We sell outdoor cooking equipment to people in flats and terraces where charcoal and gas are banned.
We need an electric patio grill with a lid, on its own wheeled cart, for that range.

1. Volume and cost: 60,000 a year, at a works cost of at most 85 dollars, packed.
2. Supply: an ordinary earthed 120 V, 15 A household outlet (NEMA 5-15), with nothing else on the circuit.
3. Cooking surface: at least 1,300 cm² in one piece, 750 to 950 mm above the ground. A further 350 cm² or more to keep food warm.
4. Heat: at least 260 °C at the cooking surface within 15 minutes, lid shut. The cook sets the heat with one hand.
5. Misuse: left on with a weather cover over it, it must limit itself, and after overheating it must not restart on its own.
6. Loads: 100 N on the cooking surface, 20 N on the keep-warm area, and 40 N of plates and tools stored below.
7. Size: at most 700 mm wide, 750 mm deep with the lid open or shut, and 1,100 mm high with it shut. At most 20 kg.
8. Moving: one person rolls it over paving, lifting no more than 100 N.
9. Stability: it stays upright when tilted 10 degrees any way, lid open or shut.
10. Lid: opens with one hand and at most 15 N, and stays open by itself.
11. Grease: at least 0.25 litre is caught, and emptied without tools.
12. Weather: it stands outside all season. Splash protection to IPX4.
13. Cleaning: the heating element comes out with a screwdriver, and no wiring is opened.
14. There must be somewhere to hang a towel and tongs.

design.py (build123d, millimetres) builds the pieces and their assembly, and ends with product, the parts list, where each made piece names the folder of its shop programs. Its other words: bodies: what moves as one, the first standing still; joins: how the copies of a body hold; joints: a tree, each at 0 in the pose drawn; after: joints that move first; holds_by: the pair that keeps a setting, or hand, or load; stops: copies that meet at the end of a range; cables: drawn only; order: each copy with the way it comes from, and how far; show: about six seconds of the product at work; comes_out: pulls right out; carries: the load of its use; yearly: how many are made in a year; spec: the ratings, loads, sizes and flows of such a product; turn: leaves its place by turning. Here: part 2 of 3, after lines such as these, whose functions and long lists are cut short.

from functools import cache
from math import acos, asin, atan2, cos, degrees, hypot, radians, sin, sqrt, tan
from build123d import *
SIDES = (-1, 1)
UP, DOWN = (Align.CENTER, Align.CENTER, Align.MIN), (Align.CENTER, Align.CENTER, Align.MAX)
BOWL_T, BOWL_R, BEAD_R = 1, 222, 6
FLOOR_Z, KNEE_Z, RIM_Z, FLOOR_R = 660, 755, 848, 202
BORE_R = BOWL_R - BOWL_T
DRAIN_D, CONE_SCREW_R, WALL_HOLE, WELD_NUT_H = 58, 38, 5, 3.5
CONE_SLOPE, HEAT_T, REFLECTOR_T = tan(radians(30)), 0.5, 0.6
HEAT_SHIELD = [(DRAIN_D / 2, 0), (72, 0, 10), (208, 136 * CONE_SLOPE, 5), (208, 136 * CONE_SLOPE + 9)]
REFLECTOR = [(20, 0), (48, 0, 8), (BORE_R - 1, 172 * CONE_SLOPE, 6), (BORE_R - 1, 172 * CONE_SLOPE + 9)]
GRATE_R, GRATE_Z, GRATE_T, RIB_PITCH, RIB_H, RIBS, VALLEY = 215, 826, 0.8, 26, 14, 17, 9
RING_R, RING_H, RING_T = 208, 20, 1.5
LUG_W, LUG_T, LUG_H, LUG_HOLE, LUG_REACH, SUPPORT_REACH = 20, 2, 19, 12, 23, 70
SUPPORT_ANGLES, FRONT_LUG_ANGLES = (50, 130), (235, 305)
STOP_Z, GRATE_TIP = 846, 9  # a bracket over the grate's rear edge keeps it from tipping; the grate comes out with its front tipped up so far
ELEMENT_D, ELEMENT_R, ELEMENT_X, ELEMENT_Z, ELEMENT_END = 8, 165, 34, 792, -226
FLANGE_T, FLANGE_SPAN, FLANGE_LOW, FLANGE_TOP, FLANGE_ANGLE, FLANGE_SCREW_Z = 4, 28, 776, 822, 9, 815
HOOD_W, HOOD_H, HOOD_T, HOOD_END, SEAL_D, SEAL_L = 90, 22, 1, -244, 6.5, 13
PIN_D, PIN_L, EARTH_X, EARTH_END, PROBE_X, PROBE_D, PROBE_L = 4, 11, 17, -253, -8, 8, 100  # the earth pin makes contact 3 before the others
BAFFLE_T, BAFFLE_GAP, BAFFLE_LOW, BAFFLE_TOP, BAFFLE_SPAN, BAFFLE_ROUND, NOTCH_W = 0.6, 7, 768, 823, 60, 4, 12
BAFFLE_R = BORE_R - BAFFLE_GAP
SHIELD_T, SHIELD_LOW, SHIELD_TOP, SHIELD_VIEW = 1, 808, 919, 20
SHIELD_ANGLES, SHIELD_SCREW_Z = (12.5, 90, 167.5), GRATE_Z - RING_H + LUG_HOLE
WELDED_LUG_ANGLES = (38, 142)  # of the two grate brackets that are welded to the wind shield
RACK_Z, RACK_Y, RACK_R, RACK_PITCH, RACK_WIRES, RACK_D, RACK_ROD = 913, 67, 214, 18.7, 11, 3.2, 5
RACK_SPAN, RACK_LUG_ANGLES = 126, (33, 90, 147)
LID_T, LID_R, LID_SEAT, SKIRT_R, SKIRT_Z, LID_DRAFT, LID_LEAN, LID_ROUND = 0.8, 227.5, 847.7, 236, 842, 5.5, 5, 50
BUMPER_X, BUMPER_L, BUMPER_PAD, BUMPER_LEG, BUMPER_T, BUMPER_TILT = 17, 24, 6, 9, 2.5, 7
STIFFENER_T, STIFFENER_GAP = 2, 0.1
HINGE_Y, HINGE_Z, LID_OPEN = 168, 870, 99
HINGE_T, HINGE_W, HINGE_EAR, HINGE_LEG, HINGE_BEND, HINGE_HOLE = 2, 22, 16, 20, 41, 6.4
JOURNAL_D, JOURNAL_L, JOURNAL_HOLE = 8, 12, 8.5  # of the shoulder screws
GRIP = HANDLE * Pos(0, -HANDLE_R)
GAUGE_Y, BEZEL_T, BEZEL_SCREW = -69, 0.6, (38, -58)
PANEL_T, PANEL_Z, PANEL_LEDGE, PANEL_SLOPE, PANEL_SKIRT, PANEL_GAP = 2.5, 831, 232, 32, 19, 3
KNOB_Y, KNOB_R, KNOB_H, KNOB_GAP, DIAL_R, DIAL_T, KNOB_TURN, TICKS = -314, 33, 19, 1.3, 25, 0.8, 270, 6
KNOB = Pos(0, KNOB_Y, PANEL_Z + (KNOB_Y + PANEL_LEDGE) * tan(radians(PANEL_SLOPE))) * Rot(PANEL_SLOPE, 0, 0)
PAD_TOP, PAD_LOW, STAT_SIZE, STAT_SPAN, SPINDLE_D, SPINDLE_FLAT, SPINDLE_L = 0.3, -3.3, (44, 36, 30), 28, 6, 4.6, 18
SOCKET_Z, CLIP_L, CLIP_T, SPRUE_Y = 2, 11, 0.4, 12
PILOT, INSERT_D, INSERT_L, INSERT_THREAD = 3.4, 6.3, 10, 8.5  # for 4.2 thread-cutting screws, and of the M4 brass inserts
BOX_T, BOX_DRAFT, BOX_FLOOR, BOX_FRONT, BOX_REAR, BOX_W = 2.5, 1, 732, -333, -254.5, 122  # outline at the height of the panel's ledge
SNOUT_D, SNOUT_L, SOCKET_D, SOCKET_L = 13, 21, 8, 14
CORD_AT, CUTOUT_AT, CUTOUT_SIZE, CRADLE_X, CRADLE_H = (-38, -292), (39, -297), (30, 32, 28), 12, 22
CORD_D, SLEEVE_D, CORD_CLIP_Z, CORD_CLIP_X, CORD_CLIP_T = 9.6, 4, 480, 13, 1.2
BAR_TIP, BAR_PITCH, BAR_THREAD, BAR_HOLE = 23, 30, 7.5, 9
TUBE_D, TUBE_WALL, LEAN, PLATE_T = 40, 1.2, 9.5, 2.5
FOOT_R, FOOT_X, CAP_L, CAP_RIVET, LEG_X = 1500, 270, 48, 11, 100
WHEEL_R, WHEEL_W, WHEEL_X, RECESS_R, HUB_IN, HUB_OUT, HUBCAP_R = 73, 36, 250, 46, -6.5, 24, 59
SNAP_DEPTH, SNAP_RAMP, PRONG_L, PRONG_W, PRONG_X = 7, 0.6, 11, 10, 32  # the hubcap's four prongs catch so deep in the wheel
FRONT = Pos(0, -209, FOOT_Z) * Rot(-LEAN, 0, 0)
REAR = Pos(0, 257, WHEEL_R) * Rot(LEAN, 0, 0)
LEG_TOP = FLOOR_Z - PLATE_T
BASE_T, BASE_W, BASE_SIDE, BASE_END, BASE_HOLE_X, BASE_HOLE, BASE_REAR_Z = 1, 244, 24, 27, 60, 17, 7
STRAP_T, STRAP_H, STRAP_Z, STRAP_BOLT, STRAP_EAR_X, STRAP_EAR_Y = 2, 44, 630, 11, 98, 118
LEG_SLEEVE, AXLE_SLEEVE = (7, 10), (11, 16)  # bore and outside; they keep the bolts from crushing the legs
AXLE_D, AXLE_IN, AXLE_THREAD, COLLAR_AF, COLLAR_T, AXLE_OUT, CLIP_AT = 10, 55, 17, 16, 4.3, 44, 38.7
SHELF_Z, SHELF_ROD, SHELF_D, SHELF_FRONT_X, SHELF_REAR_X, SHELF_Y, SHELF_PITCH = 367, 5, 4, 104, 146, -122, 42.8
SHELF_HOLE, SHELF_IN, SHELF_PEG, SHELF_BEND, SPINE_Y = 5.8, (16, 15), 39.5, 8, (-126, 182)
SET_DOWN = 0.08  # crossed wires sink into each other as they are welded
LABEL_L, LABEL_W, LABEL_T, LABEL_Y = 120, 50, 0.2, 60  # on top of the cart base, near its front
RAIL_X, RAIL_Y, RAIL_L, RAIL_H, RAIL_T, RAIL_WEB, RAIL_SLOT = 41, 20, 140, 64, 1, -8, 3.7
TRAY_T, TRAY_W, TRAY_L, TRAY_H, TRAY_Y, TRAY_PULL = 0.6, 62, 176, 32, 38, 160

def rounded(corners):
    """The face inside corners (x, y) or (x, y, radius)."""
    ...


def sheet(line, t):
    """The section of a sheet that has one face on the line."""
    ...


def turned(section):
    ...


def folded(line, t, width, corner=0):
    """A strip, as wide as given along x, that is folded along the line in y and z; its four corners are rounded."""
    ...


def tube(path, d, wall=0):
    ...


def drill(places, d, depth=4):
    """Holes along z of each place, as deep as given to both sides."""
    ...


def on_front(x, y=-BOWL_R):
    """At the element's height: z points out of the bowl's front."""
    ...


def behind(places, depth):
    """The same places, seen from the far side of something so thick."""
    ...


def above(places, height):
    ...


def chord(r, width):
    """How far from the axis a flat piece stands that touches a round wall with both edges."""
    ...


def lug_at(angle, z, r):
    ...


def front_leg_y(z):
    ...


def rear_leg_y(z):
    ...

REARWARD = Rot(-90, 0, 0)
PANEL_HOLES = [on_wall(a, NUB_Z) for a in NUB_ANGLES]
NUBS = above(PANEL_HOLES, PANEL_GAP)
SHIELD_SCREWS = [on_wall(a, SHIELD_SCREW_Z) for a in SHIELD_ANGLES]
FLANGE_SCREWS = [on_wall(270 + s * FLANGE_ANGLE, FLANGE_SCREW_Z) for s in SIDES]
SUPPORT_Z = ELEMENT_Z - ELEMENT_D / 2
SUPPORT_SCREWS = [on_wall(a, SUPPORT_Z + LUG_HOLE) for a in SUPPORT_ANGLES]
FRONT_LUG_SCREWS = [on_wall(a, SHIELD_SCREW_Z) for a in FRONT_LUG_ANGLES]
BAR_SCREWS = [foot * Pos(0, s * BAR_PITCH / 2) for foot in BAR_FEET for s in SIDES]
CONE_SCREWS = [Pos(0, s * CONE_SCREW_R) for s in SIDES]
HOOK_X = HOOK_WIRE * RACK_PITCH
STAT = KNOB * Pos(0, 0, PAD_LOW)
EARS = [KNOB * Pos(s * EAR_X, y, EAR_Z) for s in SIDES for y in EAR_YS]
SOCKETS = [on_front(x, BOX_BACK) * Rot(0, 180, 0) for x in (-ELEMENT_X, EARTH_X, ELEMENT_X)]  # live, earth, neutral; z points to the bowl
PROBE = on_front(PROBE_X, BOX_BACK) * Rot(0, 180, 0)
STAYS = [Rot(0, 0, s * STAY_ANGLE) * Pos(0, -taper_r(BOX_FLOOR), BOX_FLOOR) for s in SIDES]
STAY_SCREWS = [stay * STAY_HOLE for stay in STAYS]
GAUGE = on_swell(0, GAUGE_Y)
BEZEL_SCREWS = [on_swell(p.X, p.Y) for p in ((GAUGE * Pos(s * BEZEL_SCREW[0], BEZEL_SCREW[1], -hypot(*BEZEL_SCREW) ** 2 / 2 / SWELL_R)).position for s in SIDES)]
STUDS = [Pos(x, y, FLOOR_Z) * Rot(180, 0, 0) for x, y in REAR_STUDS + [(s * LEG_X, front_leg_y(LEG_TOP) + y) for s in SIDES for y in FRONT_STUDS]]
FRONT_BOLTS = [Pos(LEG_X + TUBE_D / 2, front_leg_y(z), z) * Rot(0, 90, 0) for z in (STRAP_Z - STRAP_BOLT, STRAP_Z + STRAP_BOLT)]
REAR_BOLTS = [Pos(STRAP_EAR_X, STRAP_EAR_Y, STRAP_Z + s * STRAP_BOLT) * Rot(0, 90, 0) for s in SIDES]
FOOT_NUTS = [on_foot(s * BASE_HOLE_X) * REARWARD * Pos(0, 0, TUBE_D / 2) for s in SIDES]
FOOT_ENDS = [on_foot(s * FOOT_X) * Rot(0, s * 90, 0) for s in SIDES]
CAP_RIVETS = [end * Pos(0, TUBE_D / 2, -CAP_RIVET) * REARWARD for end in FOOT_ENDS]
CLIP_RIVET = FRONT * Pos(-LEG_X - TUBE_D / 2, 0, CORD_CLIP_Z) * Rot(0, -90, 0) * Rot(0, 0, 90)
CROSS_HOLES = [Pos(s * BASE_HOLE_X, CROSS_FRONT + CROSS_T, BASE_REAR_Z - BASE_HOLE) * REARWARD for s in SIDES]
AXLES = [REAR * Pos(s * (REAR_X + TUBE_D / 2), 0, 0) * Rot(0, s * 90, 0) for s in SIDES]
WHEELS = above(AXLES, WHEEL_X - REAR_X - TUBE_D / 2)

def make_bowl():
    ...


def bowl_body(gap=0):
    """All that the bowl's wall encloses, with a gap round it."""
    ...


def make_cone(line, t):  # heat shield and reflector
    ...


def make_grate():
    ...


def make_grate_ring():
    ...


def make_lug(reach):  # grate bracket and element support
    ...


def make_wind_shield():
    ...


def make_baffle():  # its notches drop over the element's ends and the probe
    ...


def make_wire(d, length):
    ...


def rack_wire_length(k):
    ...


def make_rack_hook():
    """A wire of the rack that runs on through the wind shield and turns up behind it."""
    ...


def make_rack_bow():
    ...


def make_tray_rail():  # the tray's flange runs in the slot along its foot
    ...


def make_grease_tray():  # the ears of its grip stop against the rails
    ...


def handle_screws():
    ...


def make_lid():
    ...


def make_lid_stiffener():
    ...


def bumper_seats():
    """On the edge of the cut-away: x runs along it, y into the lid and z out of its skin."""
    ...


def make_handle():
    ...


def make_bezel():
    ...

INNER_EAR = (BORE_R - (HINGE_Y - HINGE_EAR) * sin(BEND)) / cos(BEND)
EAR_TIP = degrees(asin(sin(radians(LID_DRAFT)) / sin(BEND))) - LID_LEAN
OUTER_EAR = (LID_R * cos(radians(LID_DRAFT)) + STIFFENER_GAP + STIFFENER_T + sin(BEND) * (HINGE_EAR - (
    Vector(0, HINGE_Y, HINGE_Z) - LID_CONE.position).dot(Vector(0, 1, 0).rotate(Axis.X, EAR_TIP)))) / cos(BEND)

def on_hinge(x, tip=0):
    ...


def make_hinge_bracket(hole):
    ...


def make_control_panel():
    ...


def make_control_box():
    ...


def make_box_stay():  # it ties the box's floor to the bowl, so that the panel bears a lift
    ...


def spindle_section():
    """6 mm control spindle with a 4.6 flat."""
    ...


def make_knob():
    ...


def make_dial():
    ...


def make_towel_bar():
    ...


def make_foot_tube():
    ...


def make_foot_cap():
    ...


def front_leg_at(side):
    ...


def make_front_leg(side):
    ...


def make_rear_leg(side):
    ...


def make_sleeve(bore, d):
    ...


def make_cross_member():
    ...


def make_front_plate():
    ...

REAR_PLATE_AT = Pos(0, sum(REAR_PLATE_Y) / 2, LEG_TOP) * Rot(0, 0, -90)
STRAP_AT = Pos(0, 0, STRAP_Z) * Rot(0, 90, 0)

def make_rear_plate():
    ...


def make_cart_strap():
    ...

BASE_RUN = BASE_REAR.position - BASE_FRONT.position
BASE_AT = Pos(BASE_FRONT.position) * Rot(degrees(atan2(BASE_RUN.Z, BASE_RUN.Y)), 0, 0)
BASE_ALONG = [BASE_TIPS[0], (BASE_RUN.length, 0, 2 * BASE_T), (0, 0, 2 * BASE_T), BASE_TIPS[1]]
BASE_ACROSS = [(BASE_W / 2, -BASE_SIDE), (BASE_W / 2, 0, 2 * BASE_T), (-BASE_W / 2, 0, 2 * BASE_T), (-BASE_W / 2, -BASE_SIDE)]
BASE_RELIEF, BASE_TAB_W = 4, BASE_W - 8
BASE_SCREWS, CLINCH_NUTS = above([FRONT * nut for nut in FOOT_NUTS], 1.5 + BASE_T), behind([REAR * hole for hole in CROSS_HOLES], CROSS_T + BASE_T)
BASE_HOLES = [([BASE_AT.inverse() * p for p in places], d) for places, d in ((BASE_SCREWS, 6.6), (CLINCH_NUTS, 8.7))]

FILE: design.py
def make_cart_base():
    with BuildPart() as base:
        add(folded(BASE_ALONG, BASE_T, BASE_TAB_W, 4))
        add(Pos(0, BASE_RUN.length / 2) * Rot(0, 0, 90) * folded(BASE_ACROSS, BASE_T, BASE_RUN.length - 2 * BASE_RELIEF, 4))
        for places, d in BASE_HOLES:
            drill(places, d)
    return base.part

SHELF_ENDS = front_leg_y(SHELF_Z) - SHELF_IN[0], rear_leg_y(SHELF_Z) + SHELF_IN[1]  # the rods end clear of the legs' far walls, with play for the welded sets
SHELF_MID = Vector((SHELF_FRONT_X + SHELF_REAR_X) / 2, sum(SHELF_ENDS) / 2, SHELF_Z)
SHELF_HALF, SHELF_JOG = SHELF_ENDS[1] - SHELF_MID.Y, SHELF_REAR_X - SHELF_MID.X
SHELF_CORNERS = [Vector(s * SHELF_JOG, s * (SHELF_HALF - y), 0) for s, y in ((-1, 0), (-1, SHELF_PEG), (1, SHELF_PEG), (1, 0))]


def make_shelf_rod():
    with BuildLine() as path:
        FilletPolyline(*SHELF_CORNERS, radius=SHELF_BEND)
    return tube(path.wire(), SHELF_ROD)


def shelf_wire_length(k):
    return 2 * round(SHELF_MID.X + (SHELF_Y + k * SHELF_PITCH - SHELF_MID.Y) * SHELF_JOG / (SHELF_HALF - SHELF_PEG) + 3)


def make_axle():
    with BuildPart() as axle:
        with Locations((0, 0, -AXLE_IN)):
            Cylinder(AXLE_D / 2, AXLE_IN + AXLE_OUT, align=UP)
        chamfer(axle.faces().sort_by(Axis.Z)[-1].edges(), 0.8)
        with BuildSketch():
            RegularPolygon(COLLAR_AF / 2, 6, major_radius=False)
        extrude(amount=COLLAR_T)
        drill([Pos(0, 0, CLIP_AT) * Rot(0, 90, 0)], 2.5, AXLE_D)
    return axle.part


TREAD_CROWN, DIMPLES, DIMPLE_ROWS, DIMPLE_PITCH, SPOKES = 1.5, 36, 5, 6, 8


def make_wheel():
    edge, face, inside, floor, bore = WHEEL_R - TREAD_CROWN, WHEEL_W, WHEEL_R - 4, HUB_OUT - 3, AXLE_D / 2 + 0.2
    with BuildPart() as wheel:
        add(turned(rounded([
            (inside, 0), (edge, 0, 1.2), (WHEEL_R + 0.25, face / 2, 53), (edge, face, 5),
            (RECESS_R - 0.2, face), (RECESS_R - SNAP_RAMP, face - SNAP_DEPTH), (RECESS_R, face - SNAP_DEPTH - SNAP_RAMP),  # bead for the hubcap
            (RECESS_R - 0.15, HUB_OUT, 1), (bore + 0.15, HUB_OUT), (bore, (HUB_IN + HUB_OUT) / 2), (bore + 0.15, HUB_IN), (8, HUB_IN), (8.4, floor, 1),
            (RECESS_R + 2.8, floor, 3), (RECESS_R + 3, face - 3, 1), (inside - 0.5, face - 3, 2)])))
        with BuildPart(mode=Mode.PRIVATE) as spoke:
            with BuildSketch(Plane.YZ):
                add(rounded([(-0.9, 2), (0.9, 2), (1.25, face - 2), (-1.25, face - 2)]))
            extrude(amount=inside + 1)
            add(turned(rounded([(0, 0), (7, 0), (7, floor + 1), (RECESS_R + 1, floor + 1), (RECESS_R + 1, face), (0, face)])), mode=Mode.SUBTRACT)
        with PolarLocations(0, SPOKES):
            add(spoke.part)
        for row in range(DIMPLE_ROWS):
            z = (row - DIMPLE_ROWS // 2) * DIMPLE_PITCH
            r = min(WHEEL_R, WHEEL_R + 0.25 - (TREAD_CROWN + 0.25) * abs(z) / (face / 2))
            with Locations(*[Rot(0, 0, (k + row % 2 / 2) * 360 / DIMPLES) * Pos(r + 3.6, 0, face / 2 + z) for k in range(DIMPLES)]):
                Sphere(4.5, mode=Mode.SUBTRACT)
    return wheel.part


def make_hubcap():
    skirt, barb = RECESS_R - 0.8, SNAP_DEPTH + SNAP_RAMP
    with BuildPart() as cap:
        with BuildSketch(Plane.XZ):
            with BuildLine():
                top = TangentArc((0, 6), (HUBCAP_R, 1.2), tangent=(1, 0))
                under = TangentArc((0, 4), (skirt - 1.6, 1.4), tangent=(1, 0))
                Line(top @ 0, under @ 0)
                Polyline(under @ 1, (skirt - 1.4, -PRONG_L), (skirt - 0.2, -PRONG_L), (skirt + 0.7, -barb - 0.7), (skirt + 0.7, -barb),  # barb, ramped both ways
                         (skirt, 0.1 - SNAP_DEPTH), (skirt, 0), (HUBCAP_R, 0), top @ 1)
            make_face()
        revolve(axis=Axis.Z)
        with BuildSketch():  # only the prongs are left of the skirt
            Circle(RECESS_R + 1)
            with GridLocations(2 * PRONG_X, 0, 2, 1):
                Rectangle(PRONG_W, 2 * RECESS_R, mode=Mode.SUBTRACT)
        extrude(amount=-PRONG_L, mode=Mode.SUBTRACT)
    return cap.part


# ---------------------------------------------------------------- bought parts

PAN_HEADS = {4: (8, 3.1), 4.2: (8, 3.5), 5: (9.5, 3.7), 6: (12, 4.6)}
NUTS = {4: (7, 3.2), 6: (10, 5.2), 10: (16, 8.4)}
TAB_L, BARREL_L = 9, 13


@cache
def make_screw(d, length):
    head, high = PAN_HEADS[d]
    point = 0.4 * d if d == 4.2 else 0.1 * d
    with BuildPart() as screw:
        add(turned(rounded([(0, -length), (d / 2 - point, -length), (d / 2, -length + 2 * point), (d / 2, 0), (head / 2, 0), (head / 2, high, 0.55 * high), (0, high)])))
        with Locations(Pos(0, 0, high), Pos(0, 0, high) * Rot(0, 0, 90)):
            Box(0.5 * head, 0.12 * head, 0.6 * high, align=DOWN, mode=Mode.SUBTRACT)
    return screw.part


@cache
def make_nut(d, collar=0):
    flats, high = NUTS[d]
    with BuildPart() as nut:
        with BuildSketch():
            RegularPolygon(flats / 2, 6, major_radius=False)
        extrude(amount=high)
        Cylinder(flats / 2 - 0.5, high + collar, align=UP)
        drill([Pos()], d, 2 * high)
    return nut.part


def make_panel_nut():
    with BuildPart() as nut:
        with BuildSketch():
            RegularPolygon(7, 6, major_radius=False)
        extrude(amount=3)
        Hole(5)
    return nut.part


def make_weld_nut():  # DIN 929, as welded: its three pips have melted
    with BuildPart() as nut:
        with BuildSketch():
            RegularPolygon(4.5, 6, major_radius=False)
        extrude(amount=WELD_NUT_H)
        Cylinder(3, 0.55, align=DOWN)
        drill([Pos()], 4, 2 * WELD_NUT_H)
    return nut.part


def make_shoulder_screw():  # ISO 7379, without its reliefs
    top = JOURNAL_L + 5.5
    with BuildPart() as screw:
        add(turned(rounded([(0, -11), (2.4, -11), (3, -10.4), (3, 0), (JOURNAL_D / 2, 0), (JOURNAL_D / 2, JOURNAL_L), (6.5, JOURNAL_L), (6.5, top, 1), (0, top)])))
        with BuildSketch(Plane.XY.offset(top)):
            RegularPolygon(2, 6, major_radius=False)
        extrude(amount=-3.3, mode=Mode.SUBTRACT)
    return screw.part


def make_lid_bumper():  # it grips the edge of lid and stiffener
    low, high = -LID_T, STIFFENER_GAP + STIFFENER_T
    with BuildPart() as bumper:
        with BuildSketch(Plane.YZ):
            add(rounded([(-BUMPER_PAD, low - BUMPER_T, 2), (BUMPER_LEG, low - BUMPER_T), (BUMPER_LEG, low), (0, low), (0, high),
                         (BUMPER_LEG, high), (BUMPER_LEG, high + BUMPER_T), (-BUMPER_PAD, high + BUMPER_T, 2)]))
        extrude(amount=BUMPER_L / 2, both=True)
    return bumper.part


@cache
def make_ring(bore, d, high):  # a washer or a spacer; split washers are drawn flat
    return turned(rounded([(bore / 2, 0), (d / 2, 0), (d / 2, high), (bore / 2, high)]))

def make_weld_stud():
    return turned(rounded([(0, 0), (3.25, 0), (3.25, 1), (2.5, 1), (2.5, 9.5), (2, 10), (0, 10)]))


def make_flange_nut():  # without its teeth
    with BuildPart() as nut:
        with BuildSketch():
            RegularPolygon(4, 6, major_radius=False)
        extrude(amount=5)
        add(turned(rounded([(0, 0), (5.9, 0), (5.9, 1), (4, 1.7), (0, 1.7)])))
        Hole(2.5)
    return nut.part


def make_blind_rivet(grip=4.3):  # as set, in one with the end of its mandrel
    return turned(rounded([(0, 0.5), (1.2, 0.5), (1.2, 1.7), (4.2, 1.2, 0.8), (4.2, 0), (2, 0), (2, -grip), (3.1, -grip - 1.2, 1), (2.2, -grip - 4), (0, -grip - 5)]))


def make_rivet_nut():  # without the fold that setting raises behind the tube's wall
    return turned(rounded([(3.6, 1.5), (6.5, 1.5), (6.5, 0), (4.5, 0), (4.5, -14), (3, -14), (3, -7.5), (3.6, -7.5)]))


def make_insert():  # without its knurl
    return turned(rounded([(2, 0), (INSERT_D / 2, 0), (INSERT_D / 2, -INSERT_L), (0, -INSERT_L), (0, -INSERT_THREAD), (2, -INSERT_THREAD)]))


def make_clinch_nut():
    return turned(rounded([(3, -0.9), (4.35, -0.9), (4.35, 0), (5.5, 0), (5.5, 4), (3, 4)]))


def make_wing_nut():
    with BuildPart() as nut:
        with BuildSketch(Plane.YZ):
            add(rounded([(0, 1), (4, 1), (12.5, 8, 3), (12, 13, 2), (6, 13, 2), (3, 6.5), (0, 6.5)]))
        extrude(amount=1, both=True)
        mirror(about=Plane.XZ)
        Cone(5, 4, 6.5, align=UP)
        drill([Pos()], 5, 13)
    return nut.part


def make_clip():
    d, grip, loop, bend, y = 2, AXLE_D / 2 + 1.05, 4.8, 4, 6.4
    x = sqrt((grip + bend) ** 2 - y ** 2)
    back, f, g = -x - sqrt((bend + loop) ** 2 - (y - loop) ** 2), loop / (loop + bend), grip / (grip + bend)
    with BuildLine() as wire:
        Line((40 + back - loop, 0), (back, 0))
        arc = TangentArc((back, 0), (back + f * (-x - back), loop + f * (y - loop)), tangent=(-1, 0))
        for end in ((-g * x, g * y), (g * x, g * y), (x + 0.77 * bend, y - 0.64 * bend)):
            arc = TangentArc(arc @ 1, end, tangent=arc % 1)
    return tube(wire.wire(), d)


def make_thermometer():  # without its dial and glass
    return turned(rounded([(0, -34), (1.5, -34), (1.5, -16), (2.5, -16), (2.5, 0), (25, 0), (26, 10, 2), (22, 10), (22, 9), (0, 9)]))


@cache
def make_element():
    turn = 15
    entry = degrees(acos((ELEMENT_X + turn) / (ELEMENT_R + turn)))
    with BuildLine() as half:
        line = Line((ELEMENT_X, ELEMENT_END), (ELEMENT_X, -(ELEMENT_R + turn) * sin(radians(entry))))
        for r, angle in ((turn, -entry), (ELEMENT_R, entry + 62), (28, 150)):
            line = JernArc(line @ 1, line % 1, r, angle)
        line = Line(line @ 1, line @ 1 + (line % 1) * 45)
        mirror(about=Plane.YZ)
        TangentArc(line @ 1, (-(line @ 1).X, (line @ 1).Y), tangent=line % 1)
    return Pos(0, 0, ELEMENT_Z) * tube(half.wire(), ELEMENT_D)

def make_element_flange():  # brazed to the element's cold ends, it lies inside the bowl's window
    with BuildPart() as flange:
        with BuildSketch(Plane(on_front(0, HOOD_END))):  # hood, open underneath
            RectangleRounded(HOOD_W, HOOD_H, 3)
            RectangleRounded(HOOD_W - 2 * HOOD_T, HOOD_H - 2 * HOOD_T, 3 - HOOD_T, mode=Mode.SUBTRACT)
            split(bisect_by=Plane.XZ.offset(HOOD_H / 2 - 3), keep=Keep.BOTTOM)
        extrude(amount=-40)
        with Locations(on_front(EARTH_X, EARTH_END + 40)):
            add(make_pin(40))
        add(bowl_body(-BOWL_T - FLANGE_T / 2), mode=Mode.SUBTRACT)
        with BuildSketch(Plane.XZ.rotated((0, 0, 270 - FLANGE_SPAN / 2))):
            add(sheet([(BORE_R, FLANGE_LOW), (BORE_R, FLANGE_TOP)], FLANGE_T))
        revolve(axis=Axis.Z, revolution_arc=FLANGE_SPAN)
        with Locations(*above(FLANGE_SCREWS, BAFFLE_R - BOWL_R)):  # bosses on which the baffle lies
            Cylinder(5, BAFFLE_GAP - 1, align=UP)
        drill(FLANGE_SCREWS, 6, 10)
        with BuildSketch(Plane(on_front(PROBE_X) * Pos(0, FLANGE_LOW - ELEMENT_Z))):  # this notch lifts off the probe
            SlotCenterToCenter(2 * (ELEMENT_Z - FLANGE_LOW), NOTCH_W, rotation=90)
        extrude(amount=-10, mode=Mode.SUBTRACT)
        add(make_element(), mode=Mode.SUBTRACT)
    return flange.part


def make_pin(length):
    return turned(rounded([(0, 0), (PIN_D / 2, 0), (PIN_D / 2, length, 1.5), (0, length)]))


def make_socket():  # without its barbs and its contact spring
    r = SOCKET_D / 2 + 0.03
    with BuildPart() as socket:
        add(turned(rounded([(0, 0), (r, 0), (r, SOCKET_L), (3, SOCKET_L), (PIN_D / 2, SOCKET_L - 1), (PIN_D / 2, 1), (0, 1)])))
        Box(6.3, 0.8, 3 + TAB_L, align=DOWN)
    return socket.part


def make_probe():  # the bulbs of thermostat and cut-out lie inside it
    with BuildPart() as probe:
        add(turned(rounded([(0, 0), (5, 0), (5, 9), (PROBE_D / 2, 10), (PROBE_D / 2, PROBE_L, 3.5), (0, PROBE_L)])))
        with BuildSketch():
            RegularPolygon(7, 6, major_radius=False)
        extrude(amount=-4)
    return probe.part


def make_tab():
    """A 6.3 mm push-on terminal."""
    with BuildPart() as tab:
        Box(6.3, 0.8, TAB_L, align=UP)
    return tab.part


def make_receptacle():  # a flag receptacle in its sleeve: the lead leaves along x
    with BuildPart() as receptacle:
        with Locations((0, 0, 1)):
            Box(9, 4, TAB_L + 1, align=UP)
        with Locations(Pos(0, 0, TAB_L) * Rot(0, 90, 0)):
            Cylinder(2.5, BARREL_L, align=UP)
        Box(6.3, 0.74, TAB_L, align=UP, mode=Mode.SUBTRACT)  # its jaws spring 0.06 onto the tab
    return receptacle.part


def make_cutout():  # its bush and its reset button stand out of the box's floor; the button is drawn in one with it
    with BuildPart() as cutout:
        Box(*CUTOUT_SIZE, align=UP)
        fillet(cutout.edges().filter_by(Axis.Z), 3)
        Cylinder(5, 8, align=DOWN)
        Cylinder(2, 12, align=DOWN)
    return cutout.part


STAT_TABS = [Pos(s * 10, STAT_SIZE[1] / 2, -21) * REARWARD * Rot(0, 0, 90 - s * 90) for s in SIDES]
STAT_EARTH = STAT * Pos(-STAT_SIZE[0] / 2, 5, -12) * Rot(0, -90, 0) * Rot(0, 0, 90)


def make_thermostat():  # its steel frame and its switch block are one body
    with BuildPart() as body:
        Box(*STAT_SIZE, align=DOWN)
        fillet(body.edges().filter_by(Axis.Z), 3)
        drill([Pos()], SPINDLE_D + 0.2, 10)
        drill([Pos(s * STAT_SPAN / 2, 0) for s in SIDES], 4, 7)
        with Locations(*STAT_TABS):
            add(make_tab())
    return body.part


def make_spindle():
    with BuildPart() as spindle:
        with Locations((0, 0, -9.9)):
            Cylinder(SPINDLE_D / 2, 15, align=UP)
        with BuildSketch():
            add(spindle_section())
        extrude(amount=SPINDLE_L)
    return spindle.part


def make_knob_clip():  # as fitted and without its barbs
    with BuildPart() as clip:
        with BuildSketch():
            add(spindle_section())
            offset(amount=CLIP_T)
            add(spindle_section(), mode=Mode.SUBTRACT)
            Rectangle(0.8, SPINDLE_D, align=(Align.CENTER, Align.MAX), mode=Mode.SUBTRACT)
        extrude(amount=CLIP_L)
    return clip.part


def make_cord_clip():  # drawn closed, with its legs in one
    with BuildPart() as clip:
        with BuildSketch(Plane.XZ):
            Rectangle(CORD_CLIP_X + 5, 2 * CORD_CLIP_T, align=Align.MIN)
            with Locations((0, 5 + CORD_CLIP_T)):
                Circle(5 + CORD_CLIP_T)
                Circle(5, mode=Mode.SUBTRACT)
        extrude(amount=5, both=True)
        drill([Pos(CORD_CLIP_X, 0)], 4.4)
    return clip.part


def make_strain_relief():
    with BuildPart() as bushing:
        add(turned(rounded([(CORD_D / 2, 8), (9.4, 8, 1), (9.4, 0), (7.9, 0), (7.9, -BOX_T), (8.45, -BOX_T), (7, -12), (CORD_D / 2, -12)])))
        with Locations(*[(0, s * 12.1, 0) for s in SIDES]):
            Box(20, 10, 12, align=DOWN, mode=Mode.SUBTRACT)
    return bushing.part


def make_plug():  # NEMA 5-15P
    with BuildPart() as plug:
        with BuildSketch():
            RectangleRounded(26, 27, 8)
        extrude(amount=26)
        with Locations((0, 0, 26)):
            Cone(8, 6, 20, align=UP)
    return plug.part


def make_plug_pins():  # NEMA 5-15P
    with BuildPart() as pins:
        with Locations(*[(s * 12.7 / 2, 5.2, 0) for s in SIDES]):
            Box(1.52, 6.35, 17.5, align=DOWN)
        with Locations((0, 5.2 - 11.89, 0)):
            Cylinder(4.75 / 2, 20.6, align=DOWN)
    return pins.part


def make_cord_tag():  # a film round the plug's tail, with its ends stuck together as a flag
    with BuildPart() as tag:
        with Locations((0, 0, 28)):
            Cone(8.1, 6.5, 16, align=UP)
            Box(65, 0.6, 16, align=(Align.MAX, Align.CENTER, Align.MIN))
        add(make_plug(), mode=Mode.SUBTRACT)
    return tag.part


def make_slope_label():
    with BuildPart() as label:
        with BuildSketch():
            RectangleRounded(LABEL_L, LABEL_W, 4)
        extrude(amount=LABEL_T)
    return label.part


# ---------------------------------------------------------------- assembly

OPEN = Pos(0, HINGE_Y, HINGE_Z) * Rot(-LID_OPEN, 0, 0) * Pos(0, -HINGE_Y, -HINGE_Z)
PLUG = Pos(-215, -20, 13.5) * Rot(90, 0, 0)
RELIEF = Pos(*CORD_AT, BOX_FLOOR) * Rot(0, 180, 0)
CORD_CLIP = CLIP_RIVET * Pos(-CORD_CLIP_X, 0)
ELEMENT_SEALS = [on_front(s * ELEMENT_X, ELEMENT_END) for s in SIDES]
CUTOUT_SEAT = Pos(*CUTOUT_AT, BOX_FLOOR + BOX_T)
CUTOUT_TABS = [CUTOUT_SEAT * Pos(x, CUTOUT_SIZE[1] / 2, 18) * REARWARD * Rot(0, 0, turn) for x, turn in ((-8, 180), (8, -90))]
PINS = [socket * Rot(0, 0, turn) for socket, turn in zip(SOCKETS, (180, 90, 90))]
TABS = behind(PINS, 3) + CUTOUT_TABS + [STAT * tab for tab in STAT_TABS] + [STAT_EARTH]
SHELF_TOP = SHELF_Z + SHELF_ROD / 2
ROD_Z = RACK_Z - (RACK_D + RACK_ROD) / 2 + SET_DOWN
CONES_Z = FLOOR_Z + BOWL_T + WELD_NUT_H
SHIELD_IN = BORE_R - SHIELD_T
CART_SCREWS = BASE_SCREWS + [REAR * hole for hole in CROSS_HOLES]

# Where the screws, nuts and washers sit: z points the way that each comes from
SEATS = {
    "Lock washer": CART_SCREWS, "Base screw": above(CART_SCREWS[:2], 1.6), "Cross screw": above(CART_SCREWS[2:], 1.6),
    "Rivet nut": [FRONT * nut for nut in FOOT_NUTS], "Clinch nut": CLINCH_NUTS,
    "Foot cap": [FRONT * end for end in FOOT_ENDS], "Cap rivet": [FRONT * rivet for rivet in CAP_RIVETS],
    "Leg sleeve": FRONT_BOLTS, "Leg bolt": above(FRONT_BOLTS, STRAP_T), "Strap screw": above(REAR_BOLTS, STRAP_T),
    "Strap nut": behind(FRONT_BOLTS, TUBE_D) + behind(REAR_BOLTS, PLATE_T),
    "Axle sleeve": AXLES, "Axle": AXLES, "Axle washer": behind(AXLES, TUBE_D), "Axle nut": behind(AXLES, TUBE_D + 2),
    "Wheel": WHEELS, "Wheel washer": above(WHEELS, HUB_OUT + 0.2), "Hubcap": above(WHEELS, WHEEL_W),
    "Weld stud": STUDS, "Stud nut": above(STUDS, PLATE_T),
    "Bar washer": behind(BAR_SCREWS, BOWL_T + 0.12), "Bar screw": behind(BAR_SCREWS, BOWL_T + 1.12),
    "Cone screw": above(CONE_SCREWS, CONES_Z + HEAT_T + REFLECTOR_T), "Cone nut": above(CONE_SCREWS, FLOOR_Z + BOWL_T),
    "Wall screw": SUPPORT_SCREWS + FRONT_LUG_SCREWS + SHIELD_SCREWS,
    "Wall nut": [nut for places, r in ((SUPPORT_SCREWS + FRONT_LUG_SCREWS, BORE_R), (SHIELD_SCREWS, SHIELD_IN))
                 for nut in behind(places, BOWL_R - chord(r, LUG_W) + LUG_T)],
    "Element nut": FLANGE_SCREWS, "Element screw": behind(FLANGE_SCREWS, BOWL_T + BAFFLE_GAP + BAFFLE_T + 0.04),
    "Socket": PINS, "Probe": above([PROBE], -BOX_T - 0.12), "Probe seal": above([PROBE], -0.3), "Probe nut": above([PROBE], 1.2), "Cut-out nut": behind([CUTOUT_SEAT], BOX_T),
    "Receptacle": TABS, "Stay screw": behind(STAY_SCREWS, LUG_T), "Clip rivet": above([CLIP_RIVET], 2 * CORD_CLIP_T),
    "Thermostat screw": [KNOB * Pos(s * STAT_SPAN / 2, 0, PAD_TOP) for s in SIDES],
    "Box screw": behind(EARS, BOX_T), "Panel screw": behind(PANEL_HOLES, BOWL_T + 0.04),
    "Panel spacer": PANEL_HOLES, "Panel insert": behind(NUBS, 0), "Handle insert": [OPEN * p for p in behind(handle_screws(), 0)],
    "Hinge screw": on_hinge(INNER_EAR + HINGE_T), "Hinge nut": behind(on_hinge(INNER_EAR), 0), "Lid bumper": [OPEN * p for p in bumper_seats()],
    "Handle washer": [OPEN * p for p in behind(handle_screws(), LID_T + 0.6)], "Handle screw": [OPEN * p for p in behind(handle_screws(), LID_T + 1.8)],
    "Bezel screw": [OPEN * p for p in above(BEZEL_SCREWS, BEZEL_T + 0.05)],
    "Bezel washer": [OPEN * p for p in behind(BEZEL_SCREWS, LID_T + 0.02)], "Bezel nut": [OPEN * p for p in behind(BEZEL_SCREWS, LID_T + 0.82)],
    "Thermometer": above([OPEN * GAUGE], BEZEL_T), "Gauge washer": behind([OPEN * GAUGE], LID_T + 0.06), "Wing nut": behind([OPEN * GAUGE], LID_T + 1.06),
}


def seated(name, piece):
    return [seat * piece for seat in SEATS[name]]


def rack_wires(k):
    return [Pos(x, RACK_Y - 2, RACK_Z) * REARWARD * make_wire(RACK_D, rack_wire_length(k)) for x in sorted({s * k * RACK_PITCH for s in SIDES})]


def shelf_wire(k):
    length = shelf_wire_length(k)
    return Pos(-length / 2, SHELF_Y + k * SHELF_PITCH, SHELF_TOP + SHELF_D / 2 - SET_DOWN) * Rot(0, 90, 0) * make_wire(SHELF_D, length)


RACK_FRONT_L = 2 * round((RACK_WIRES - 1) * RACK_PITCH + 3)

if __name__ == "__main__":
    lug, support, rail = make_lug(LUG_REACH), make_lug(SUPPORT_REACH), make_tray_rail()
    assembly = Compound(children=[
        REAR * make_cross_member(),  # Cross member-1
        REAR * make_rear_leg(-1),  # Left rear leg-1
        REAR * make_rear_leg(1),  # Right rear leg-1
        REAR_PLATE_AT * make_rear_plate(),  # Rear plate-1
        FRONT * make_foot_tube(),  # Foot tube-1
        front_leg_at(-1) * make_front_leg(-1),  # Left front leg-1
        front_leg_at(1) * make_front_leg(1),  # Right front leg-1
        *[Pos(s * LEG_X, front_leg_y(LEG_TOP), LEG_TOP) * make_front_plate() for s in SIDES],  # Front plate
        *seated("Foot cap", make_foot_cap()),  # Foot cap
        *seated("Cap rivet", make_blind_rivet()),  # Cap rivet
        *seated("Leg sleeve", make_sleeve(*LEG_SLEEVE)),  # Leg sleeve
        *seated("Axle sleeve", make_sleeve(*AXLE_SLEEVE)),  # Axle sleeve
        *seated("Rivet nut", make_rivet_nut()),  # Rivet nut
        BASE_AT * make_cart_base(),  # Cart base-1
        BASE_AT * Pos(0, LABEL_Y, 0) * make_slope_label(),  # Slope label-1
        *seated("Clinch nut", make_clinch_nut()),  # Clinch nut
        *seated("Lock washer", make_ring(6.1, 11.8, 1.6)),  # Lock washer
        *seated("Base screw", make_screw(6, 20)),  # Base screw
        *seated("Cross screw", make_screw(6, 10)),  # Cross screw
        STRAP_AT * make_cart_strap(),  # Cart strap-1
        *seated("Leg bolt", make_screw(6, 50)),  # Leg bolt
        *seated("Strap screw", make_screw(6, 12)),  # Strap screw
        *seated("Strap nut", make_nut(6, 1.8)),  # Strap nut
        *[Pos(s * SHELF_MID.X, SHELF_MID.Y, SHELF_Z) * Rot(0, 90 - s * 90, 0) * make_shelf_rod() for s in SIDES],  # Shelf rod
        Pos(0, SPINE_Y[0], SHELF_Z) * REARWARD * make_wire(SHELF_ROD, SPINE_Y[1] - SPINE_Y[0]),  # Shelf spine-1
        shelf_wire(0),  # Shelf wire A-1
        shelf_wire(1),  # Shelf wire B-1
        shelf_wire(2),  # Shelf wire C-1
        shelf_wire(3),  # Shelf wire D-1
        shelf_wire(4),  # Shelf wire E-1

        shelf_wire(5),  # Shelf wire F-1
        shelf_wire(6),  # Shelf wire G-1
        shelf_wire(7),  # Shelf wire H-1
        *seated("Axle", make_axle()),  # Axle
        *seated("Axle washer", make_ring(10.5, 20, 2)),  # Axle washer
        *seated("Axle nut", make_nut(10, 3)),  # Axle nut
        *seated("Wheel", make_wheel()),  # Wheel
        *seated("Wheel washer", make_ring(10.5, 20, 2)),  # Wheel washer
        *[place * make_clip() for place in above(AXLES, CLIP_AT)],  # Wheel clip
        *seated("Hubcap", make_hubcap()),  # Hubcap
        Pos() * make_bowl(),  # Bowl-1
        *seated("Weld stud", make_weld_stud()),  # Weld stud
        *seated("Stud nut", make_flange_nut()),  # Stud nut
        *[Pos(s * RAIL_X, RAIL_Y, FLOOR_Z) * Rot(0, 0, -s * 90) * rail for s in SIDES],  # Tray rail
        Pos(0, TRAY_Y, FLOOR_Z - RAIL_H) * make_grease_tray(),  # Grease tray-1
        Pos() * make_towel_bar(),  # Towel bar-1
        *seated("Bar washer", make_ring(5.3, 15, 1)),  # Bar washer
        *seated("Bar screw", make_screw(5, 8)),  # Bar screw
        Pos(0, 0, CONES_Z) * make_cone(HEAT_SHIELD, HEAT_T),  # Heat shield-1
        Pos(0, 0, CONES_Z + HEAT_T) * make_cone(REFLECTOR, REFLECTOR_T),  # Reflector-1
        *seated("Cone screw", make_screw(4, 6)),  # Cone screw
        *seated("Cone nut", make_weld_nut()),  # Cone nut
        *[lug_at(a, SUPPORT_Z, BORE_R) * support for a in SUPPORT_ANGLES],  # Element support
        Pos() * make_element(),  # Element-1
        Pos() * make_element_flange(),  # Mounting flange-1
        *[place * make_wire(SEAL_D, SEAL_L) for place in ELEMENT_SEALS],  # Element seal
        *[place * make_pin(PIN_L) for place in above(ELEMENT_SEALS, SEAL_L)],  # Element terminal
        *seated("Element nut", make_weld_nut()),  # Element nut
        *seated("Element screw", make_screw(4, 16)),  # Element screw
        Pos() * make_baffle(),  # Baffle-1
        *[lug_at(a, GRATE_Z - RING_H, r) * lug for angles, r in ((FRONT_LUG_ANGLES, BORE_R), (SHIELD_ANGLES + WELDED_LUG_ANGLES, SHIELD_IN)) for a in angles],  # Grate bracket
        *seated("Wall screw", make_screw(4, 10)),  # Wall screw

        *seated("Wall nut", make_nut(4)),  # Wall nut
        CUTOUT_SEAT * make_cutout(),  # Cut-out-1
        *[place * make_tab() for place in CUTOUT_TABS],  # Cut-out terminal
        *seated("Cut-out nut", make_panel_nut()),  # Cut-out nut
        KNOB * make_control_panel(),  # Control panel-1
        *seated("Panel insert", make_insert()),  # Panel insert
        *seated("Panel spacer", make_ring(4.3, 10, PANEL_GAP)),  # Panel spacer
        *seated("Panel screw", make_screw(4, 10)),  # Panel screw
        STAT * make_thermostat(),  # Thermostat-1
        STAT * make_spindle(),  # Thermostat spindle-1
        STAT_EARTH * make_tab(),  # Thermostat earth tab-1
        *seated("Probe", make_probe()),  # Probe
        *seated("Probe seal", make_ring(10, 16, 1.5)),  # Probe seal
        *seated("Probe nut", make_panel_nut()),  # Probe nut
        *seated("Thermostat screw", make_screw(4, 8)),  # Thermostat screw
        KNOB * Pos(0, 0, KNOB_GAP) * make_knob(),  # Knob-1
        KNOB * Pos(0, 0, KNOB_GAP + SOCKET_Z) * make_knob_clip(),  # Knob clip-1
        KNOB * Pos(0, 0, KNOB_GAP + KNOB_H) * make_dial(),  # Dial-1
        Pos() * make_control_box(),  # Control box-1
        *seated("Socket", make_socket()),  # Socket
        *seated("Receptacle", make_receptacle()),  # Receptacle
        *[place * make_box_stay() for place in STAYS],  # Box stay
        *seated("Stay screw", make_screw(4.2, 13)),  # Stay screw
        *seated("Box screw", make_screw(4.2, 13)),  # Box screw
        RELIEF * make_strain_relief(),  # Strain relief-1
        CORD_CLIP * make_cord_clip(),  # Cord clip-1
        *seated("Clip rivet", make_blind_rivet(2 * CORD_CLIP_T + TUBE_WALL + 0.1)),  # Clip rivet
        PLUG * make_plug(),  # Plug-1
        PLUG * make_plug_pins(),  # Plug pins-1
        PLUG * make_cord_tag(),  # Cord tag-1
        Pos() * make_wind_shield(),  # Wind shield-1
        *[lug_at(a, ROD_Z - RACK_ROD / 2 - LUG_T, SHIELD_IN) * Rot(0, 180, 0) * lug for a in RACK_LUG_ANGLES],  # Rack bracket
        lug_at(90, STOP_Z, SHIELD_IN) * lug,  # Grate stop-1
        *[place * make_hinge_bracket(HINGE_HOLE) for place in on_hinge(INNER_EAR)],  # Hinge bracket
        Pos(0, 0, GRATE_Z) * make_grate(),  # Grate-1
        Pos(0, 0, GRATE_Z) * make_grate_ring(),  # Grate ring-1
        Pos(-RACK_FRONT_L / 2, RACK_Y, ROD_Z) * Rot(0, 90, 0) * make_wire(RACK_ROD, RACK_FRONT_L),  # Rack rod-1
        Pos(0, 0, ROD_Z) * make_rack_bow(),  # Rack bow-1
        *[Pos(s * HOOK_X, 0, RACK_Z) * make_rack_hook() for s in SIDES],  # Rack hook
        *rack_wires(0),  # Rack wire A
        *rack_wires(1),  # Rack wire B
        *rack_wires(3),  # Rack wire D
        *rack_wires(4),  # Rack wire E
        *rack_wires(5),  # Rack wire F
        *rack_wires(6),  # Rack wire G
        *rack_wires(7),  # Rack wire H
        *rack_wires(8),  # Rack wire I
        *rack_wires(9),  # Rack wire J
        *rack_wires(10),  # Rack wire K
        OPEN * make_lid(),  # Lid-1
        OPEN * make_lid_stiffener(),  # Lid stiffener-1
        *[OPEN * place * make_hinge_bracket(JOURNAL_HOLE) for place in on_hinge(OUTER_EAR, EAR_TIP)],  # Lid bracket
        OPEN * GRIP * make_handle(),  # Handle-1
        *seated("Handle insert", make_insert()),  # Handle insert
        *seated("Handle washer", make_ring(4.3, 16, 1.2)),  # Handle washer
        *seated("Handle screw", make_screw(4, 8)),  # Handle screw
        OPEN * GAUGE * make_bezel(),  # Bezel-1
        *seated("Bezel screw", make_screw(4, 8)),  # Bezel screw
        *seated("Bezel washer", make_ring(4.3, 9, 0.8)),  # Bezel washer
        *seated("Bezel nut", make_nut(4)),  # Bezel nut
        *seated("Thermometer", make_thermometer()),  # Thermometer
        *seated("Gauge washer", make_ring(5.3, 15, 1)),  # Gauge washer
        *seated("Wing nut", make_wing_nut()),  # Wing nut
        *seated("Lid bumper", make_lid_bumper()),  # Lid bumper
        *seated("Hinge screw", make_shoulder_screw()),  # Hinge screw
        *seated("Hinge nut", make_nut(6, 0.8)),  # Hinge nut
    ])


def made(material, finish, *names, **more):
    return {name: {"folder": name.lower().replace(" ", "_"), "material": material, "finish": finish, **more} for name in names}


def bought(what, *names, **more):
    return {name: {"bought": what, **more} for name in names}


def fasteners(look, *kinds):
    return {name: {"bought": what, **look} for what, *names in kinds for name in names}


def thread(male, d, pitch, place, start, end):
    return {"male": male, "d": d, "pitch": pitch, "from": (place * Pos(0, 0, start)).position, "to": (place * Pos(0, 0, end)).position}


def copies(name, count=None):
    return [f"{name}-{k + 1}" for k in range(count or len(SEATS[name]))]


def joined(first, second, how):
    """Pairs two lists of copies; a single copy is joined to all of the other list."""
    if isinstance(first, str):
        return [[first, b, how] for b in second]
    return [[a, b, how] for a, b in zip(first, second if isinstance(second, list) else [second] * len(first))]


def put(names, way=(0, 0, 1), travel=60):
    return {"put": [names] if isinstance(names, str) else names, "from": way, "travel": travel}


def fit(name, travel=25, only=slice(None)):
    return [put(copy, seat.z_axis.direction, travel) for copy, seat in zip(copies(name), SEATS[name])][only]


def push_on(numbers, *aside):
    return [{"put": [f"Receptacle-{k}"], "path": [TABS[k - 1].z_axis.direction * TAB_L, *aside, KNOB_WAY * 60]} for k in numbers]


def group(name, steps):
    return {"group": name, "steps": steps}


def cable(d, finish, *stations):
    """Each station is a place that it passes along z, or a point and a direction."""
    return {"d": d, "finish": finish, "through": [["cart", *(at if isinstance(at, tuple) else (at.position, at.z_axis.direction))] for at in stations]}


def back(place):
    return place * Rot(0, 180, 0)


GREY, BLUE, BLACK = "#9a98a8 paint", "#0f4cc0 paint", "#141414 paint"  # the grey is powder coat, the blue and the black are vitreous enamel
STAINLESS = {"material": "stainless steel", "finish": "stainless steel"}
BLACK_STAINLESS = {"material": "stainless steel", "finish": "blackened steel"}
ELEMENT = "plug-in tubular grill heating element 120 V 1750 W, Incoloy sheath 8, with flange, two 4 mm pins and earth pin"
THERMOSTAT = "capillary thermostat 50-320 C with off position, 20 A, bulb 3 x 60, short tube, spindle 18"
CUTOUT = "capillary safety thermal cut-out 360 C, 20 A, manual reset, M10x1 bush, bulb 3 x 60, short tube"
CORD = "moulded earthed mains plug NEMA 5-15P on 1.8 m of HSJOW 14/3 outdoor heater cord, 105 C, 15 A, with printed extension cord tag at the plug"
SHELF_NAMES = [f"Shelf wire {letter}" for letter in "ABCDEFGH"]
RACK_NAMES = [f"Rack wire {letter}" for letter in "ABDEFGHIJK"]
SHELF_COPIES = [name + "-1" for name in SHELF_NAMES]
RACK_COPIES = ["Rack wire A-1"] + [copy for name in RACK_NAMES[1:] + ["Rack hook"] for copy in copies(name, 2)]
FRONT_LEGS, REAR_LEGS = ["Left front leg-1", "Right front leg-1"], ["Left rear leg-1", "Right rear leg-1"]
ON_LID = ["Lid-1", "Lid stiffener-1", "Handle-1", "Bezel-1", "Lid bracket-1", "Lid bracket-2"] + [copy for name in (
    "Handle insert", "Handle washer", "Handle screw", "Bezel screw", "Bezel washer", "Bezel nut", "Thermometer", "Gauge washer", "Wing nut", "Lid bumper") for copy in copies(name)]
ELEMENT_UNIT = ["Element-1", "Mounting flange-1", *copies("Element seal", 2), *copies("Element terminal", 2)]
STAT_UNIT = ["Thermostat-1", "Thermostat spindle-1", "Thermostat earth tab-1"]
KNOB_WAY, CORD_END = KNOB.z_axis.direction, back(RELIEF * Pos(0, 0, -12))
# The ends of the receptacles' barrels, with z pointing out
LIVE, EARTH, NEUTRAL, CUTOUT_IN, CUTOUT_OUT, STAT_OUT, STAT_IN, STAT_FRAME = (tab * Pos(BARREL_L, 0, TAB_L) * Rot(0, 90, 0) for tab in TABS)
TAB_OWNERS = [*copies("Socket"), *copies("Cut-out terminal", 2), "Thermostat-1", "Thermostat-1", "Thermostat earth tab-1"]
BULBS = [SEATS["Probe"][0] * Pos(0, s * 2, -4) for s in SIDES]

product = {
    "name": "Electric patio grill on a cart",
    "yearly": 60000,
    "pieces": {
        # The enamelled sheet is of the enamelling grades DC01EK and DC04EK, and the PP is UV-stabilised
        **made("steel DC01", BLUE, "Bowl", "Lid", inside="#2b2926 paint"), **made("steel DC01", BLUE, "Lid stiffener", "Box stay"),
        **made("steel DC01", BLACK, "Wind shield", "Grate", "Grate ring", "Reflector", "Grease tray", "Tray rail", "Hinge bracket", "Lid bracket", "Grate bracket"),
        **made("steel DC01", BLACK, "Rack bracket", "Grate stop", folder="grate_bracket"),
        **made("stainless steel 304", "stainless steel", "Heat shield", "Baffle", "Bezel", "Element support"),
        **made("mild steel S235", BLACK, "Rack rod", "Rack bow", "Rack hook", *RACK_NAMES),
        **made("mild steel S235", "chrome", "Shelf rod", "Shelf spine", *SHELF_NAMES),
        **made("mild steel S235", "chrome", "Towel bar", threads=[thread(False, 5, 0.8, screw, 0, BAR_THREAD) for screw in BAR_SCREWS]),
        **made("mild steel S235", GREY, "Foot tube", "Left front leg", "Right front leg", "Left rear leg", "Right rear leg", "Leg sleeve", "Axle sleeve"),
        **made("steel DC01", GREY, "Cross member", "Front plate", "Rear plate", "Cart base", "Cart strap"),
        **made("cold-heading steel C10C", "zinc steel", "Axle", threads=[thread(True, AXLE_D, 1.5, Pos(), -AXLE_IN, AXLE_THREAD - AXLE_IN)]),
        **made("PP", "#2e2e30 plastic", "Wheel", "Foot cap"),
        **made("PP", "#b4b2c0 plastic", "Hubcap"),
        **made("PPS-GF40", "#b4b2c0 plastic", "Handle", "Control panel"),
        **made("PBT-GF30 V0", "#38383c plastic", "Knob"),
        **made("PPS-GF40", "#38383c plastic", "Control box"),
        **made("aluminium 5052-H32", "aluminium", "Dial"),
        **bought(ELEMENT, "Element", material="stainless alloy steel Incoloy 800", finish="blackened steel", grams=400),
        **bought(ELEMENT, "Mounting flange", **STAINLESS),
        **bought(ELEMENT, "Element seal", material="ceramic", finish="white ceramic"),
        **bought(ELEMENT, "Element terminal", material="nickel-plated steel", finish="nickel"),
        **bought(THERMOSTAT, "Thermostat", material="phenolic plastic", finish="white plastic", grams=65,
                 threads=[thread(False, 4, 0.7, Pos(s * STAT_SPAN / 2, 0), 0, -7) for s in SIDES]),
        **bought(THERMOSTAT, "Thermostat spindle", material="zinc steel", finish="zinc steel"),
        **bought(THERMOSTAT, "Thermostat earth tab", material="nickel-plated steel", finish="nickel"),
        **bought(CUTOUT, "Cut-out", material="steatite ceramic", finish="white ceramic", grams=60, threads=[thread(True, 10, 1, Pos(), 0, -8)]),
        **bought(CUTOUT, "Cut-out terminal", material="nickel-plated steel", finish="nickel"),
        **bought(CORD, "Plug", material="pvc", finish="black plastic", grams=20),
        **bought(CORD, "Plug pins", material="brass", finish="brass"),
        **bought(CORD, "Cord tag", material="pvc", finish="white plastic"),
        **bought("self-adhesive outdoor vinyl label 120 x 50, printed: level ground only, a hot grill can roll away", "Slope label", material="pvc", finish="white plastic"),
        **bought("strain relief bushing, hole 15.9 x 14.3, round cord 9.6", "Strain relief", material="pa6", finish="black plastic"),
        **bought("closed thermostat pocket 8 x 100, M10x1, with a clamp for two 3 mm bulbs", "Probe", **STAINLESS, grams=20, threads=[thread(True, 10, 1, Pos(), 0, 9)]),
        **bought("silicone sealing washer 10 x 16 x 1.5", "Probe seal", material="silicone", finish="red silicone"),
        **bought("thin panel nut M10x1, hexagon 14, 3 thick, brass", "Probe nut", "Cut-out nut", material="brass", finish="nickel", threads=[thread(False, 10, 1, Pos(), 0, 3)]),
        **bought("barbed press-in socket contact for a 4 mm pin, 8 x 14, 25 A, 200 C, with 6.3 tab", "Socket", material="brass", finish="nickel"),
        **bought("sleeved push-on flag receptacle 6.3, crimped, 20 A, 200 C", "Receptacle", material="nickel-plated steel", finish="white plastic", grams=1),
        **bought("nylon P-clip 10 mm, 10 wide, M4, black", "Cord clip", material="pa6", finish="black plastic", flexible=True),
        **bought("oven-grade silicone edge clip, 300 C, stainless carrier, for a 3 mm edge, 24 long", "Lid bumper", material="silicone", finish="black silicone"),
        **bought("stainless shoulder screw 8 x 12, M6, A2", "Hinge screw", **BLACK_STAINLESS, threads=[thread(True, 6, 1, Pos(), -1.5, -11)]),
        **bought("hexagon weld nut M4, DIN 929, A2", "Cone nut", "Element nut", **STAINLESS, threads=[thread(False, 4, 0.7, Pos(), -0.55, WELD_NUT_H)]),
        **bought("spring lock washer M6, DIN 127 B, 6.1 x 11.8 x 1.6", "Lock washer", **BLACK_STAINLESS),
        **bought("bimetal dial thermometer 52 mm, 50-350 C, M5 stem", "Thermometer", **STAINLESS, grams=40, threads=[thread(True, 5, 0.8, Pos(), 0, -16)]),
        **bought("weld stud M5 x 10, ISO 13918 PT, A2", "Weld stud", **STAINLESS, threads=[thread(True, 5, 0.8, Pos(), 2, 10)]),
        **bought("serrated flange nut M5, A2, DIN 6923", "Stud nut", **STAINLESS, threads=[thread(False, 5, 0.8, Pos(), 0, 5)]),
        **bought("all-metal lock nut M6, A2, DIN 980 V", "Hinge nut", **STAINLESS, threads=[thread(False, 6, 1, Pos(), 0, 6)]),
        **bought("stainless steel blind rivet 4 x 8, dome, grip 2.5 to 4.5", "Cap rivet", "Clip rivet", **STAINLESS, set=True),
        **bought("blind rivet nut M6, flat head, sheet 0.5-3, steel", "Rivet nut", material="zinc steel", finish="zinc steel", threads=[thread(False, 6, 1, Pos(), -7.5, -14)]),
        **bought("knurled blind insert for moulding in, M4, 6.3 x 10", "Panel insert", "Handle insert", material="brass", finish="brass",
                 threads=[thread(False, 4, 0.7, Pos(), 0, -INSERT_THREAD)]),
        **bought("barbed knob spring clip for 6 mm D-shaft, 11 long", "Knob clip", material="spring steel", finish="blackened steel", flexible=True),
        **bought("R-clip 2 mm, for 8 to 10 mm pin, DIN11024, zinc-plated", "Wheel clip", material="spring steel", finish="zinc steel", flexible=True),
        **bought("steatite spacer, bore 4.3, outside 10, 3 long", "Panel spacer", material="ceramic", finish="grey ceramic"),
        **bought("penny washer M4, 16 x 1.2", "Handle washer", **BLACK_STAINLESS),
        **bought("large washer ISO7093 M5, 15 x 1", "Gauge washer", "Bar washer", **STAINLESS),
        **fasteners(STAINLESS, ("ISO7045 M4x6", "Cone screw"), ("ISO7045 M4x8", "Thermostat screw", "Bezel screw"), ("ISO7045 M4x16", "Element screw"), ("ISO7045 M5x8", "Bar screw"),
                    ("TAPPING 4.2x13", "Box screw", "Stay screw"), ("ISO4032 M4", "Wall nut", "Bezel nut"), ("DIN315 M5", "Wing nut"), ("ISO7089 M4", "Bezel washer")),
        **fasteners(BLACK_STAINLESS, ("ISO7045 M4x8", "Handle screw"), ("ISO7045 M4x10", "Wall screw", "Panel screw"), ("ISO7045 M6x10", "Cross screw"),
                    ("ISO7045 M6x12", "Strap screw"), ("ISO7045 M6x20", "Base screw"), ("ISO7045 M6x50", "Leg bolt"), ("ISO7040 M6", "Strap nut")),
        **bought("ISO7040 M10", "Axle nut"), **bought("ISO7089 M10", "Axle washer", "Wheel washer"), **bought("CLINCH M6", "Clinch nut"),
    },
    "bodies": {"cart": [], "lid": ON_LID, "knob": ["Knob-1", "Knob clip-1", "Dial-1", "Thermostat spindle-1"], "tray": ["Grease tray-1"],
               "left wheel": ["Wheel-1", "Hubcap-1"], "right wheel": ["Wheel-2", "Hubcap-2"]},
